Bar-processing shops cut solid low and medium carbon steel bar into billets on automatic circular cold saws that run through the shift. They need a replacement circular saw blade for these machines. They have no regrinding service, so a dull blade is scrapped. Its price and life therefore set the cost of each billet, together with the steel lost in the slot.

The blade runs in a closed hood under a fine mist of cutting oil, with no flood coolant. Chips must leave the slot with the teeth and drop clear, helped only by a wire brush. Guide pads sit close to both faces inside the toothed rim. One person changes the blade by hand, in gloves. The head's approach and the brush are set for one cutting diameter.

| Item | Target or limit |
|---|---|
| Volume | 4,000 blades a year |
| Works cost | 50 euros at most |
| Largest bar | 70 mm round |
| Time in the cut, largest bar | 5 s at most |
| Slot width | 2.2 mm at most |
| Life | at least 40 m² of cut section |
| Mass | 1.0 kg at most |
| Cutting diameter (machine) | 285 mm |
| Spindle (machine) | 135 rpm, 7 kW at the blade |
| Pilot (machine) | for a 32 mm H7 bore |
| Drive pins (machine) | four, for 11 mm holes on a 63 mm circle |
| Clamping flanges (machine) | 110 mm diameter |

---

**What one cut asks of the blade**

1. **Speed rules out a plain steel blade.** At 135 rpm a 285 mm blade runs at π × 0.285 × 135 = 121 m/min, or 2.0 m/s. High-speed steel teeth overheat at that speed in steel bar, so the edges must be carbide.

2. **Carbide only at the teeth.** A solid carbide disc of about 104 cm³ would weigh 104 × 14.9 = 1.55 kg, over the 1.0 kg limit, and would be brittle and dear. I choose a steel plate with small carbide tips. The blade weighs about 0.82 kg, nearly all of it plate.

3. **72 teeth.** I take 0.1 mm a tooth as full feed. The head then moves 135 × 72 × 0.1 = 972 mm/min and crosses 70 mm in 4.3 s.
   - Sixty teeth need 5.2 s at the same feed. Matching 4.3 s would take 0.12 mm a tooth and load each tip 20% more.
   - Eighty teeth put up to seven in the bar and need 7 × 500 N × 2.0 m/s = 7 kW, which leaves the spindle no reserve.

4. **The load case.** I take 2,500 N/mm² for cutting this steel. Each tip sees 2.0 × 0.1 × 2,500 = 500 N against the cut, and I allow half of that, 250 N, against the feed. The longest arc in the bar is 71 mm and the pitch 12.4 mm, so up to six teeth cut together. That is 3,000 N at the rim, 3,000 × 0.1425 = 430 Nm at the spindle, and 6 kW.

**A thin plate that must not rub**

5. **Slot 2.0 mm, plate 1.75 mm.** A 2.2 mm slot is allowed, but it raises force and power by a tenth and wastes steel. The plate has (2.0 − 1.75) / 2 = 0.125 mm free on each side. A 1.9 mm plate would leave 0.05 mm, which the permitted axial runout of 0.05 mm would use up. A 1.6 mm plate would lose a quarter of the bending stiffness, since (1.6 / 1.75)³ = 0.76.

6. **Hardened spring steel, flat on both faces.** The guide pads and flanges need plain faces. The only relief is a ring 3 mm wide and 0.1 mm deep at 266 mm diameter in the front face. When the bar is cut through, its near side is 142.5 − 70 = 72.5 mm from the centre, 17.5 mm clear of the flanges.

7. **Drive.** If flange friction carried nothing, each pin would take 430 / (4 × 0.0315) = 3,400 N. On an 11 × 1.75 mm hole wall that is 177 MPa, low for steel at about 44 HRC.

**Holding a 3.5 mm tip**

8. **Brazed, not clamped.** A screw or wedge has no room in a 1.75 mm plate at this pitch. Each tip sits in a seat with two walls at 90° and a 0.08 mm film of silver braze. The cutting force presses it against the back wall, at about 500 / (2.25 × 1.75) = 127 MPa on average over the joint's height, rounded heel included. The feed force presses it onto the floor.

9. **The toe is the weak place.** The two forces combine into a line that meets the back wall 1.3 mm below the edge, in the upper part of the joint. The tip tries to rock back and lift its toe. The gullet wall therefore leaves the toe radially, so the steel there gives with the tip and eases the joint.

**Getting a 70 mm chip out of a 2 mm slot**

10. **Split the chip.** A chip as wide as the slot would jam in it. Alternate high and low teeth are the usual remedy, but the high ones then cut twice the feed over their width, and the two kinds need different heights and profiles. I grind a half-round groove, 0.4 mm wide and 0.2 mm deep, into the top of each tip, 0.35 mm off centre. It parts the chip into strips about 1.15 and 0.45 mm wide.

11. **Left and right in turn.** With all the grooves in line, the ridge they leave would fill the groove within two passes at full feed, and the chip would no longer split. Alternating them lets the next tip clear it. The two tracks are 0.3 mm apart.

12. **Curl it and store it.** The chip runs over a +10° face, through an R1 hollow and onto guide faces at 30° and 20° from radial, which roll it into a coil. The largest chip covers 70 × 0.1 = 7 mm². The gullet, 5.5 mm deep with an R2 root, offers about 33 mm².

13. **Protect the edge.** A land 0.3 mm long at −20° and 0.12 mm corner chamfers meet the steel first. The top falls away at 8°. The sides narrow by 1.2° downward and 0.5° rearward, yet stay at least 0.04 mm proud of the plate, so a wheel can grind them.

**Making 4,000 plates and 288,000 tips**

- **Plate:** laser cut from 2 mm hardened sheet, because a blanking die does not pay at 4,000 a year. The pin holes are cut to size; the bore and seats keep 0.25 mm of stock. The plate is stress relieved flat, ground on both faces and in the bore, then milled in the seats and ring from the finished bore. Last, it is levelled and roll-tensioned. The R1.18 seat corner suits a 2 mm cutter.
- **Tips:** tungsten carbide, a cermet in the wide sense, pressed sideways and sintered. One outline and one die serve both hands, which holds down cost. The hollow and guide faces stay as sintered; sides, top, land, chamfers and groove are diamond ground.
- **Groove:** straight and open at both ends. The shoulder behind the tip stays 0.12 mm below the groove's floor, out of the wheel's way.
- **Bought in:** sheet, carbide powder, silver braze and flux. No finished parts.

**Order of assembly**

1. Degrease and blast the seats.
2. Set the plate on an arbor and index a seat.
3. Add flux and braze, feed the tip in from the front and outside, and centre it on the plate.
4. Heat that tooth by induction to about 700 °C and hold until the braze sets. A furnace would soften the whole plate.
5. Repeat for all 72, then temper the shoulders and clean the rim.
6. Level the plate again, to 0.05 mm of axial runout.
7. Grind the tips true to the bore, grooving left and right in turn.
8. Check runout and tension, mark, oil and pack.

**Check against the brief**

| Target | Verdict |
|---|---|
| 4,000 a year | To be tested: 288,000 joints take 800 h if each takes 10 s |
| 50 euros | Not costed; served by one tip die, a laser-cut plate and uncoated tips. Brazing and grinding 72 tips a blade must be priced before release |
| 70 mm bar | Met, 17.5 mm clear of the flanges |
| 5 s in the cut | Open: 4.3 s at full feed, which the joints as drawn are not shown to bear |
| Slot 2.2 mm | Met, 2.0 mm |
| Life 40 m² | To be tested; about 100,000 entries a tip in 70 mm bar |
| 1.0 kg | Met, about 0.82 kg |
| Chips drop clear | To be tested in oil mist with the brush; if coils stick, the guide faces must be reshaped |
| 285 mm | Met |
| 135 rpm, 7 kW | Speed met. Power not shown: 6 kW with sharp tips leaves a sixth for wear. Worn tips are to be tested; if they need more, the feed must drop, but below 0.086 mm a tooth the cut takes over 5 s |
| Pilot, pins, flanges | Met: 32 mm bore, four 11 mm holes on 63 mm, flat faces |

**What I trade away**

- **Braze margin.** At full feed I estimate 100 MPa of tension at the toe and 170 MPa of equivalent stress at the top of the back wall. Silver braze bears perhaps 120 to 150 MPa of pulsating tension, and cooling stress comes on top. The top of the wall is pressed, not pulled, so that limit does not judge it. Joints need a fatigue test, with worn tips too, before full feed is released; if they fail, the tip and its seat must be made longer and deeper. At 0.07 mm a tooth the force falls to 350 N, but the largest bar then takes 6.2 s, over the 5 s limit.
- **Groove depth.** The groove's floor lies 0.19 mm under the edge. Flank wear of 0.3 mm takes 0.04 mm of that, and 0.03 mm of runout raises the cut to 0.13 mm. Only 0.02 mm is then left before the chip stops splitting. If the life test brings more wear, the groove must be ground deeper.
- **Hand skill.** A warm rim buckles a slack plate, so every blade depends on good levelling and tensioning.

design.py (build123d, millimetres) builds the pieces and their assembly, and ends with product, the parts list, where each made piece names the folder of its shop programs. Its other words: bodies: what moves as one, the first standing still; joins: how the copies of a body hold; order: each copy with the way it comes from, and how far; show: about six seconds of the product at work; stands: false if it is held, hung or bolted down; mounted: what a wall, door or bench holds; spins: how it spins; part_of: the larger machine; yearly: how many are made in a year; spec: the ratings, loads, sizes and flows of such a product.

FILE: design.py
"""Cermet-tipped cold saw blade for steel bar: a hardened plate with 72 brazed tips."""
from math import radians, tan

from build123d import *


BLADE_D = 285
KERF = 2.0
TEETH = 72
PITCH = 360 / TEETH

# Plate
PLATE_T = 1.75  # runs free in the kerf
BORE_D = 32  # saw bore 32 H7, on the spindle's pilot
PIN_HOLES, PIN_HOLE_D, PIN_CIRCLE_D = 4, 11, 63  # drive pin pattern 4/11/63
RING_D, RING_W = 266, 3  # bright flat ring in the front face, between the body and the toothed rim
RING_DEPTH, RING_CORNER_R = 0.1, 0.2
GULLET_DEPTH, GULLET_R = 5.5, 2
GULLET_SLOPE = 50  # degrees from radial; the wall under the tip is radial, which eases the braze at the toe
SHOULDER_ANGLE, SHOULDER_R = 25, 3
SHOULDER_DROP = 0.3  # under the tip's top, clear of the grooving wheel and of the ridge in the kerf
SEAT_LEAN = 5  # the seat's back wall, degrees from radial
BRAZE_GAP = 0.08  # filled by the silver braze, which is not drawn

# Tip; the faces of its front are given in degrees from radial
TIP_H, TIP_L, HEEL_R = 2.6, 3.5, 1.1  # its brazed back and foot; the heel suits a 2 mm seat cutter
LAND_RAKE, LAND_L = -20, 0.3  # strengthens the edge
FACE_RAKE, FACE_L = 10, 0.85  # with the guide, it curls the chip to a radius of 2.3
HOLLOW_R = 1.0  # turns the chip onto the guide faces
GUIDE_ANGLE, GUIDE_L = 30, 1.0  # curls the chip
LOWER_GUIDE_ANGLE, LOWER_GUIDE_L = 20, 0.9  # keeps the coil off the gullet's floor
NOSE_R = 0.5
TOP_CLEARANCE = 8
SIDE_RELIEF_DOWN, SIDE_RELIEF_BACK = 1.2, 0.5
CORNER_CHAMFER = 0.12
GROOVE_OFFSET = 0.35  # splits the chip, left and right in turn
GROOVE_R = 0.2  # half round, twice as deep as the full feed
LEFT, RIGHT = -1, 1  # along z, looking the way the tip cuts

# Duty: 70 mm steel bar at the full feed of 0.1 mm a tooth, which is about 430 Nm at the spindle
TEETH_IN_CUT = 6
TOOTH_FORCE = Vector(-500, -250)  # newtons, against the cut and against the feed


def way(angle):
    return Vector(1, 0).rotate(Axis.Z, angle)


def meet(p, along_p, q, along_q):
    """Where two lines in the blade's plane cross."""
    return p + along_p * ((q - p).cross(along_q).Z / along_p.cross(along_q).Z)


# A tip's own frame: origin in the middle of the cutting edge, x the way it cuts, y outward.
EDGE = Vector(0, 0)
SEAT_ALONG, SEAT_UP = way(-SEAT_LEAN), way(90 - SEAT_LEAN)
TOP_ALONG, TOP_UP = way(TOP_CLEARANCE), way(90 + TOP_CLEARANCE)
LAND_END = EDGE + way(-90 - LAND_RAKE) * LAND_L
HOLLOW = LAND_END + way(-90 - FACE_RAKE) * FACE_L
GUIDE_END = HOLLOW + way(GUIDE_ANGLE - 90) * GUIDE_L
NOSE = GUIDE_END + way(LOWER_GUIDE_ANGLE - 90) * LOWER_GUIDE_L
HEEL = meet(NOSE - SEAT_ALONG * TIP_L, SEAT_UP, EDGE, TOP_ALONG) - SEAT_UP * TIP_H
TOE = HEEL + SEAT_ALONG * TIP_L

TOOTH_AT = Vector(0, BLADE_D / 2)  # the first cutting edge, from the plate's centre
UPRIGHT = Location((0, 0, BLADE_D / 2), (90, 0, 0))
SEATS = [UPRIGHT * Rot(Z=-k * PITCH) * Location(TOOTH_AT) for k in range(TEETH)]


def at_tooth(direction, k):
    """A direction in tip k's own frame, as it lies in the upright blade."""
    return (SEATS[k] * Location(direction)).position - SEATS[k].position


def tooth_line(seat_stock=0):
    """One pitch of the plate's rim, clockwise: seat, gullet and the next tooth's shoulder."""
    front, slope = way(-90), way(90 - GULLET_SLOPE)
    gap = BRAZE_GAP - seat_stock
    corner = TOOTH_AT + HEEL - (SEAT_UP + SEAT_ALONG) * gap
    shoulder = TOOTH_AT + HEEL + SEAT_UP * (TIP_H - SHOULDER_DROP)
    crest = meet(corner, SEAT_UP, shoulder, way(SHOULDER_ANGLE))
    next_crest = crest.rotate(Axis.Z, -PITCH)
    lip = meet(corner, SEAT_ALONG, TOOTH_AT + TOE, front)
    centre = Vector(lip.X + GULLET_R, TOOTH_AT.Y - GULLET_DEPTH + GULLET_R)
    root = meet(lip, front, centre + way(-GULLET_SLOPE) * GULLET_R, slope)
    knee = meet(root, slope, next_crest, way(SHOULDER_ANGLE - PITCH))
    with BuildLine() as line:
        FilletPolyline(crest, corner, lip, radius=HEEL_R + gap)
        FilletPolyline(lip, root, knee, next_crest, radius=[GULLET_R, SHOULDER_R])
    return line.wire()


def make_plate():
    tooth = tooth_line()
    with BuildPart() as plate:
        with BuildSketch():
            with BuildLine():
                add([tooth.rotate(Axis.Z, -k * PITCH) for k in range(TEETH)])
            make_face()
        extrude(amount=PLATE_T / 2, both=True)
        Hole(BORE_D / 2)
        with PolarLocations(PIN_CIRCLE_D / 2, PIN_HOLES):
            Hole(PIN_HOLE_D / 2)
        with BuildSketch(Plane.XZ):
            with Locations((RING_D / 2, PLATE_T / 2 - RING_DEPTH)):
                RectangleRounded(RING_W, PLATE_T, RING_CORNER_R, align=(Align.CENTER, Align.MIN))
        revolve(axis=Axis.Z, mode=Mode.SUBTRACT)
    return plate.part


def tip_outline(stock=0):
    """The tip from the side, with any grinding stock on its top and land."""
    top, land, down_land = TOP_UP * stock, way(-LAND_RAKE) * stock, LAND_END - EDGE
    back = meet(HEEL, SEAT_UP, top, TOP_ALONG)
    edge = meet(top, TOP_ALONG, land, down_land)
    land_end = meet(land, down_land, HOLLOW, HOLLOW - LAND_END)
    with BuildSketch() as outline:
        with BuildLine():
            Polyline(back, edge, land_end)
            FilletPolyline(land_end, HOLLOW, GUIDE_END, radius=HOLLOW_R)
            FilletPolyline(GUIDE_END, NOSE, TOE, radius=NOSE_R)
            FilletPolyline(TOE, HEEL, back, radius=HEEL_R)
        make_face()
    return outline.sketch


def flank_planes(side):
    """The relieved side of a tip and the 45 degree chamfer above it, facing outward."""
    corner = Vector(0, 0, side * KERF / 2) - TOP_UP * CORNER_CHAMFER
    relief = (-tan(radians(SIDE_RELIEF_BACK)), -tan(radians(SIDE_RELIEF_DOWN)), side)
    return [Plane(corner, z_dir=relief), Plane(corner, z_dir=TOP_UP + (0, 0, side))]


def groove_plane(side):
    """Across the groove at the cutting edge, with its origin on the groove's axis and x out of the top."""
    return Plane((0, 0, side * GROOVE_OFFSET), x_dir=TOP_UP, z_dir=TOP_ALONG)


def make_tip(groove_side):
    outline = tip_outline()
    with BuildPart() as tip:
        extrude(outline, amount=KERF, both=True)
        for plane in flank_planes(LEFT) + flank_planes(RIGHT):
            split(bisect_by=plane, keep=Keep.BOTTOM)
        with BuildSketch(groove_plane(groove_side)):
            Circle(GROOVE_R)
        extrude(amount=TIP_L, both=True, mode=Mode.SUBTRACT)
    return tip.part


def make_left_tip():
    return make_tip(LEFT)


def make_right_tip():
    return make_tip(RIGHT)


if __name__ == "__main__":
    plate, left_tip, right_tip = make_plate(), make_left_tip(), make_right_tip()
    assembly = Compound(children=[
        UPRIGHT * plate,  # Plate-1
        *[seat * left_tip for seat in SEATS[0::2]],  # Left tip
        *[seat * right_tip for seat in SEATS[1::2]],  # Right tip
    ])

TIPS = [f"{hand} tip-{k + 1}" for k in range(TEETH // 2) for hand in ("Left", "Right")]

product = {
    "name": "Cermet-tipped cold saw blade 285 x 2.0 x 72",
    "yearly": 4000,
    "part_of": "circular cold sawing machine",
    "pieces": {
        "Plate": {"folder": "plate", "material": "spring steel", "finish": "ground steel"},
        # both tips are one blank, and become left or right when ground and grooved in the plate
        "Left tip": {"folder": "left_tip", "material": "tungsten carbide", "finish": "tungsten carbide"},
        "Right tip": {"folder": "right_tip", "material": "tungsten carbide", "finish": "tungsten carbide"},
    },
    "bodies": {"blade": ["Plate-1", *TIPS]},
    # hard solder: 50% silver braze at 700 C, by induction, one tooth at a time; a furnace would soften the plate
    "joins": [[tip, "Plate-1", "solder"] for tip in TIPS],
    "spins": {"axis": [0, 1, 0], "at": UPRIGHT.position},
    "order": [{"put": ["Plate-1"]},
              *[{"put": [tip], "from": at_tooth(way(45), k), "travel": 6} for k, tip in enumerate(TIPS)]],
    "show": [{"move": {"spin": 720}, "seconds": 6, "steady": True}],
    "stands": False,
    "mounted": ["Plate-1"],
    "spec": {
        "size": [BLADE_D, KERF, BLADE_D],
        "grams": 820,
        "mates": [["Plate-1", f"saw bore {BORE_D}"], ["Plate-1", f"PCD {PIN_CIRCLE_D}"]],
        "loads": [{"on": TIPS[k], "newtons": round(TOOTH_FORCE.length), "at": SEATS[k].position,
                   "way": at_tooth(TOOTH_FORCE.normalized(), k)} for k in range(TEETH_IN_CUT)],
    },
}
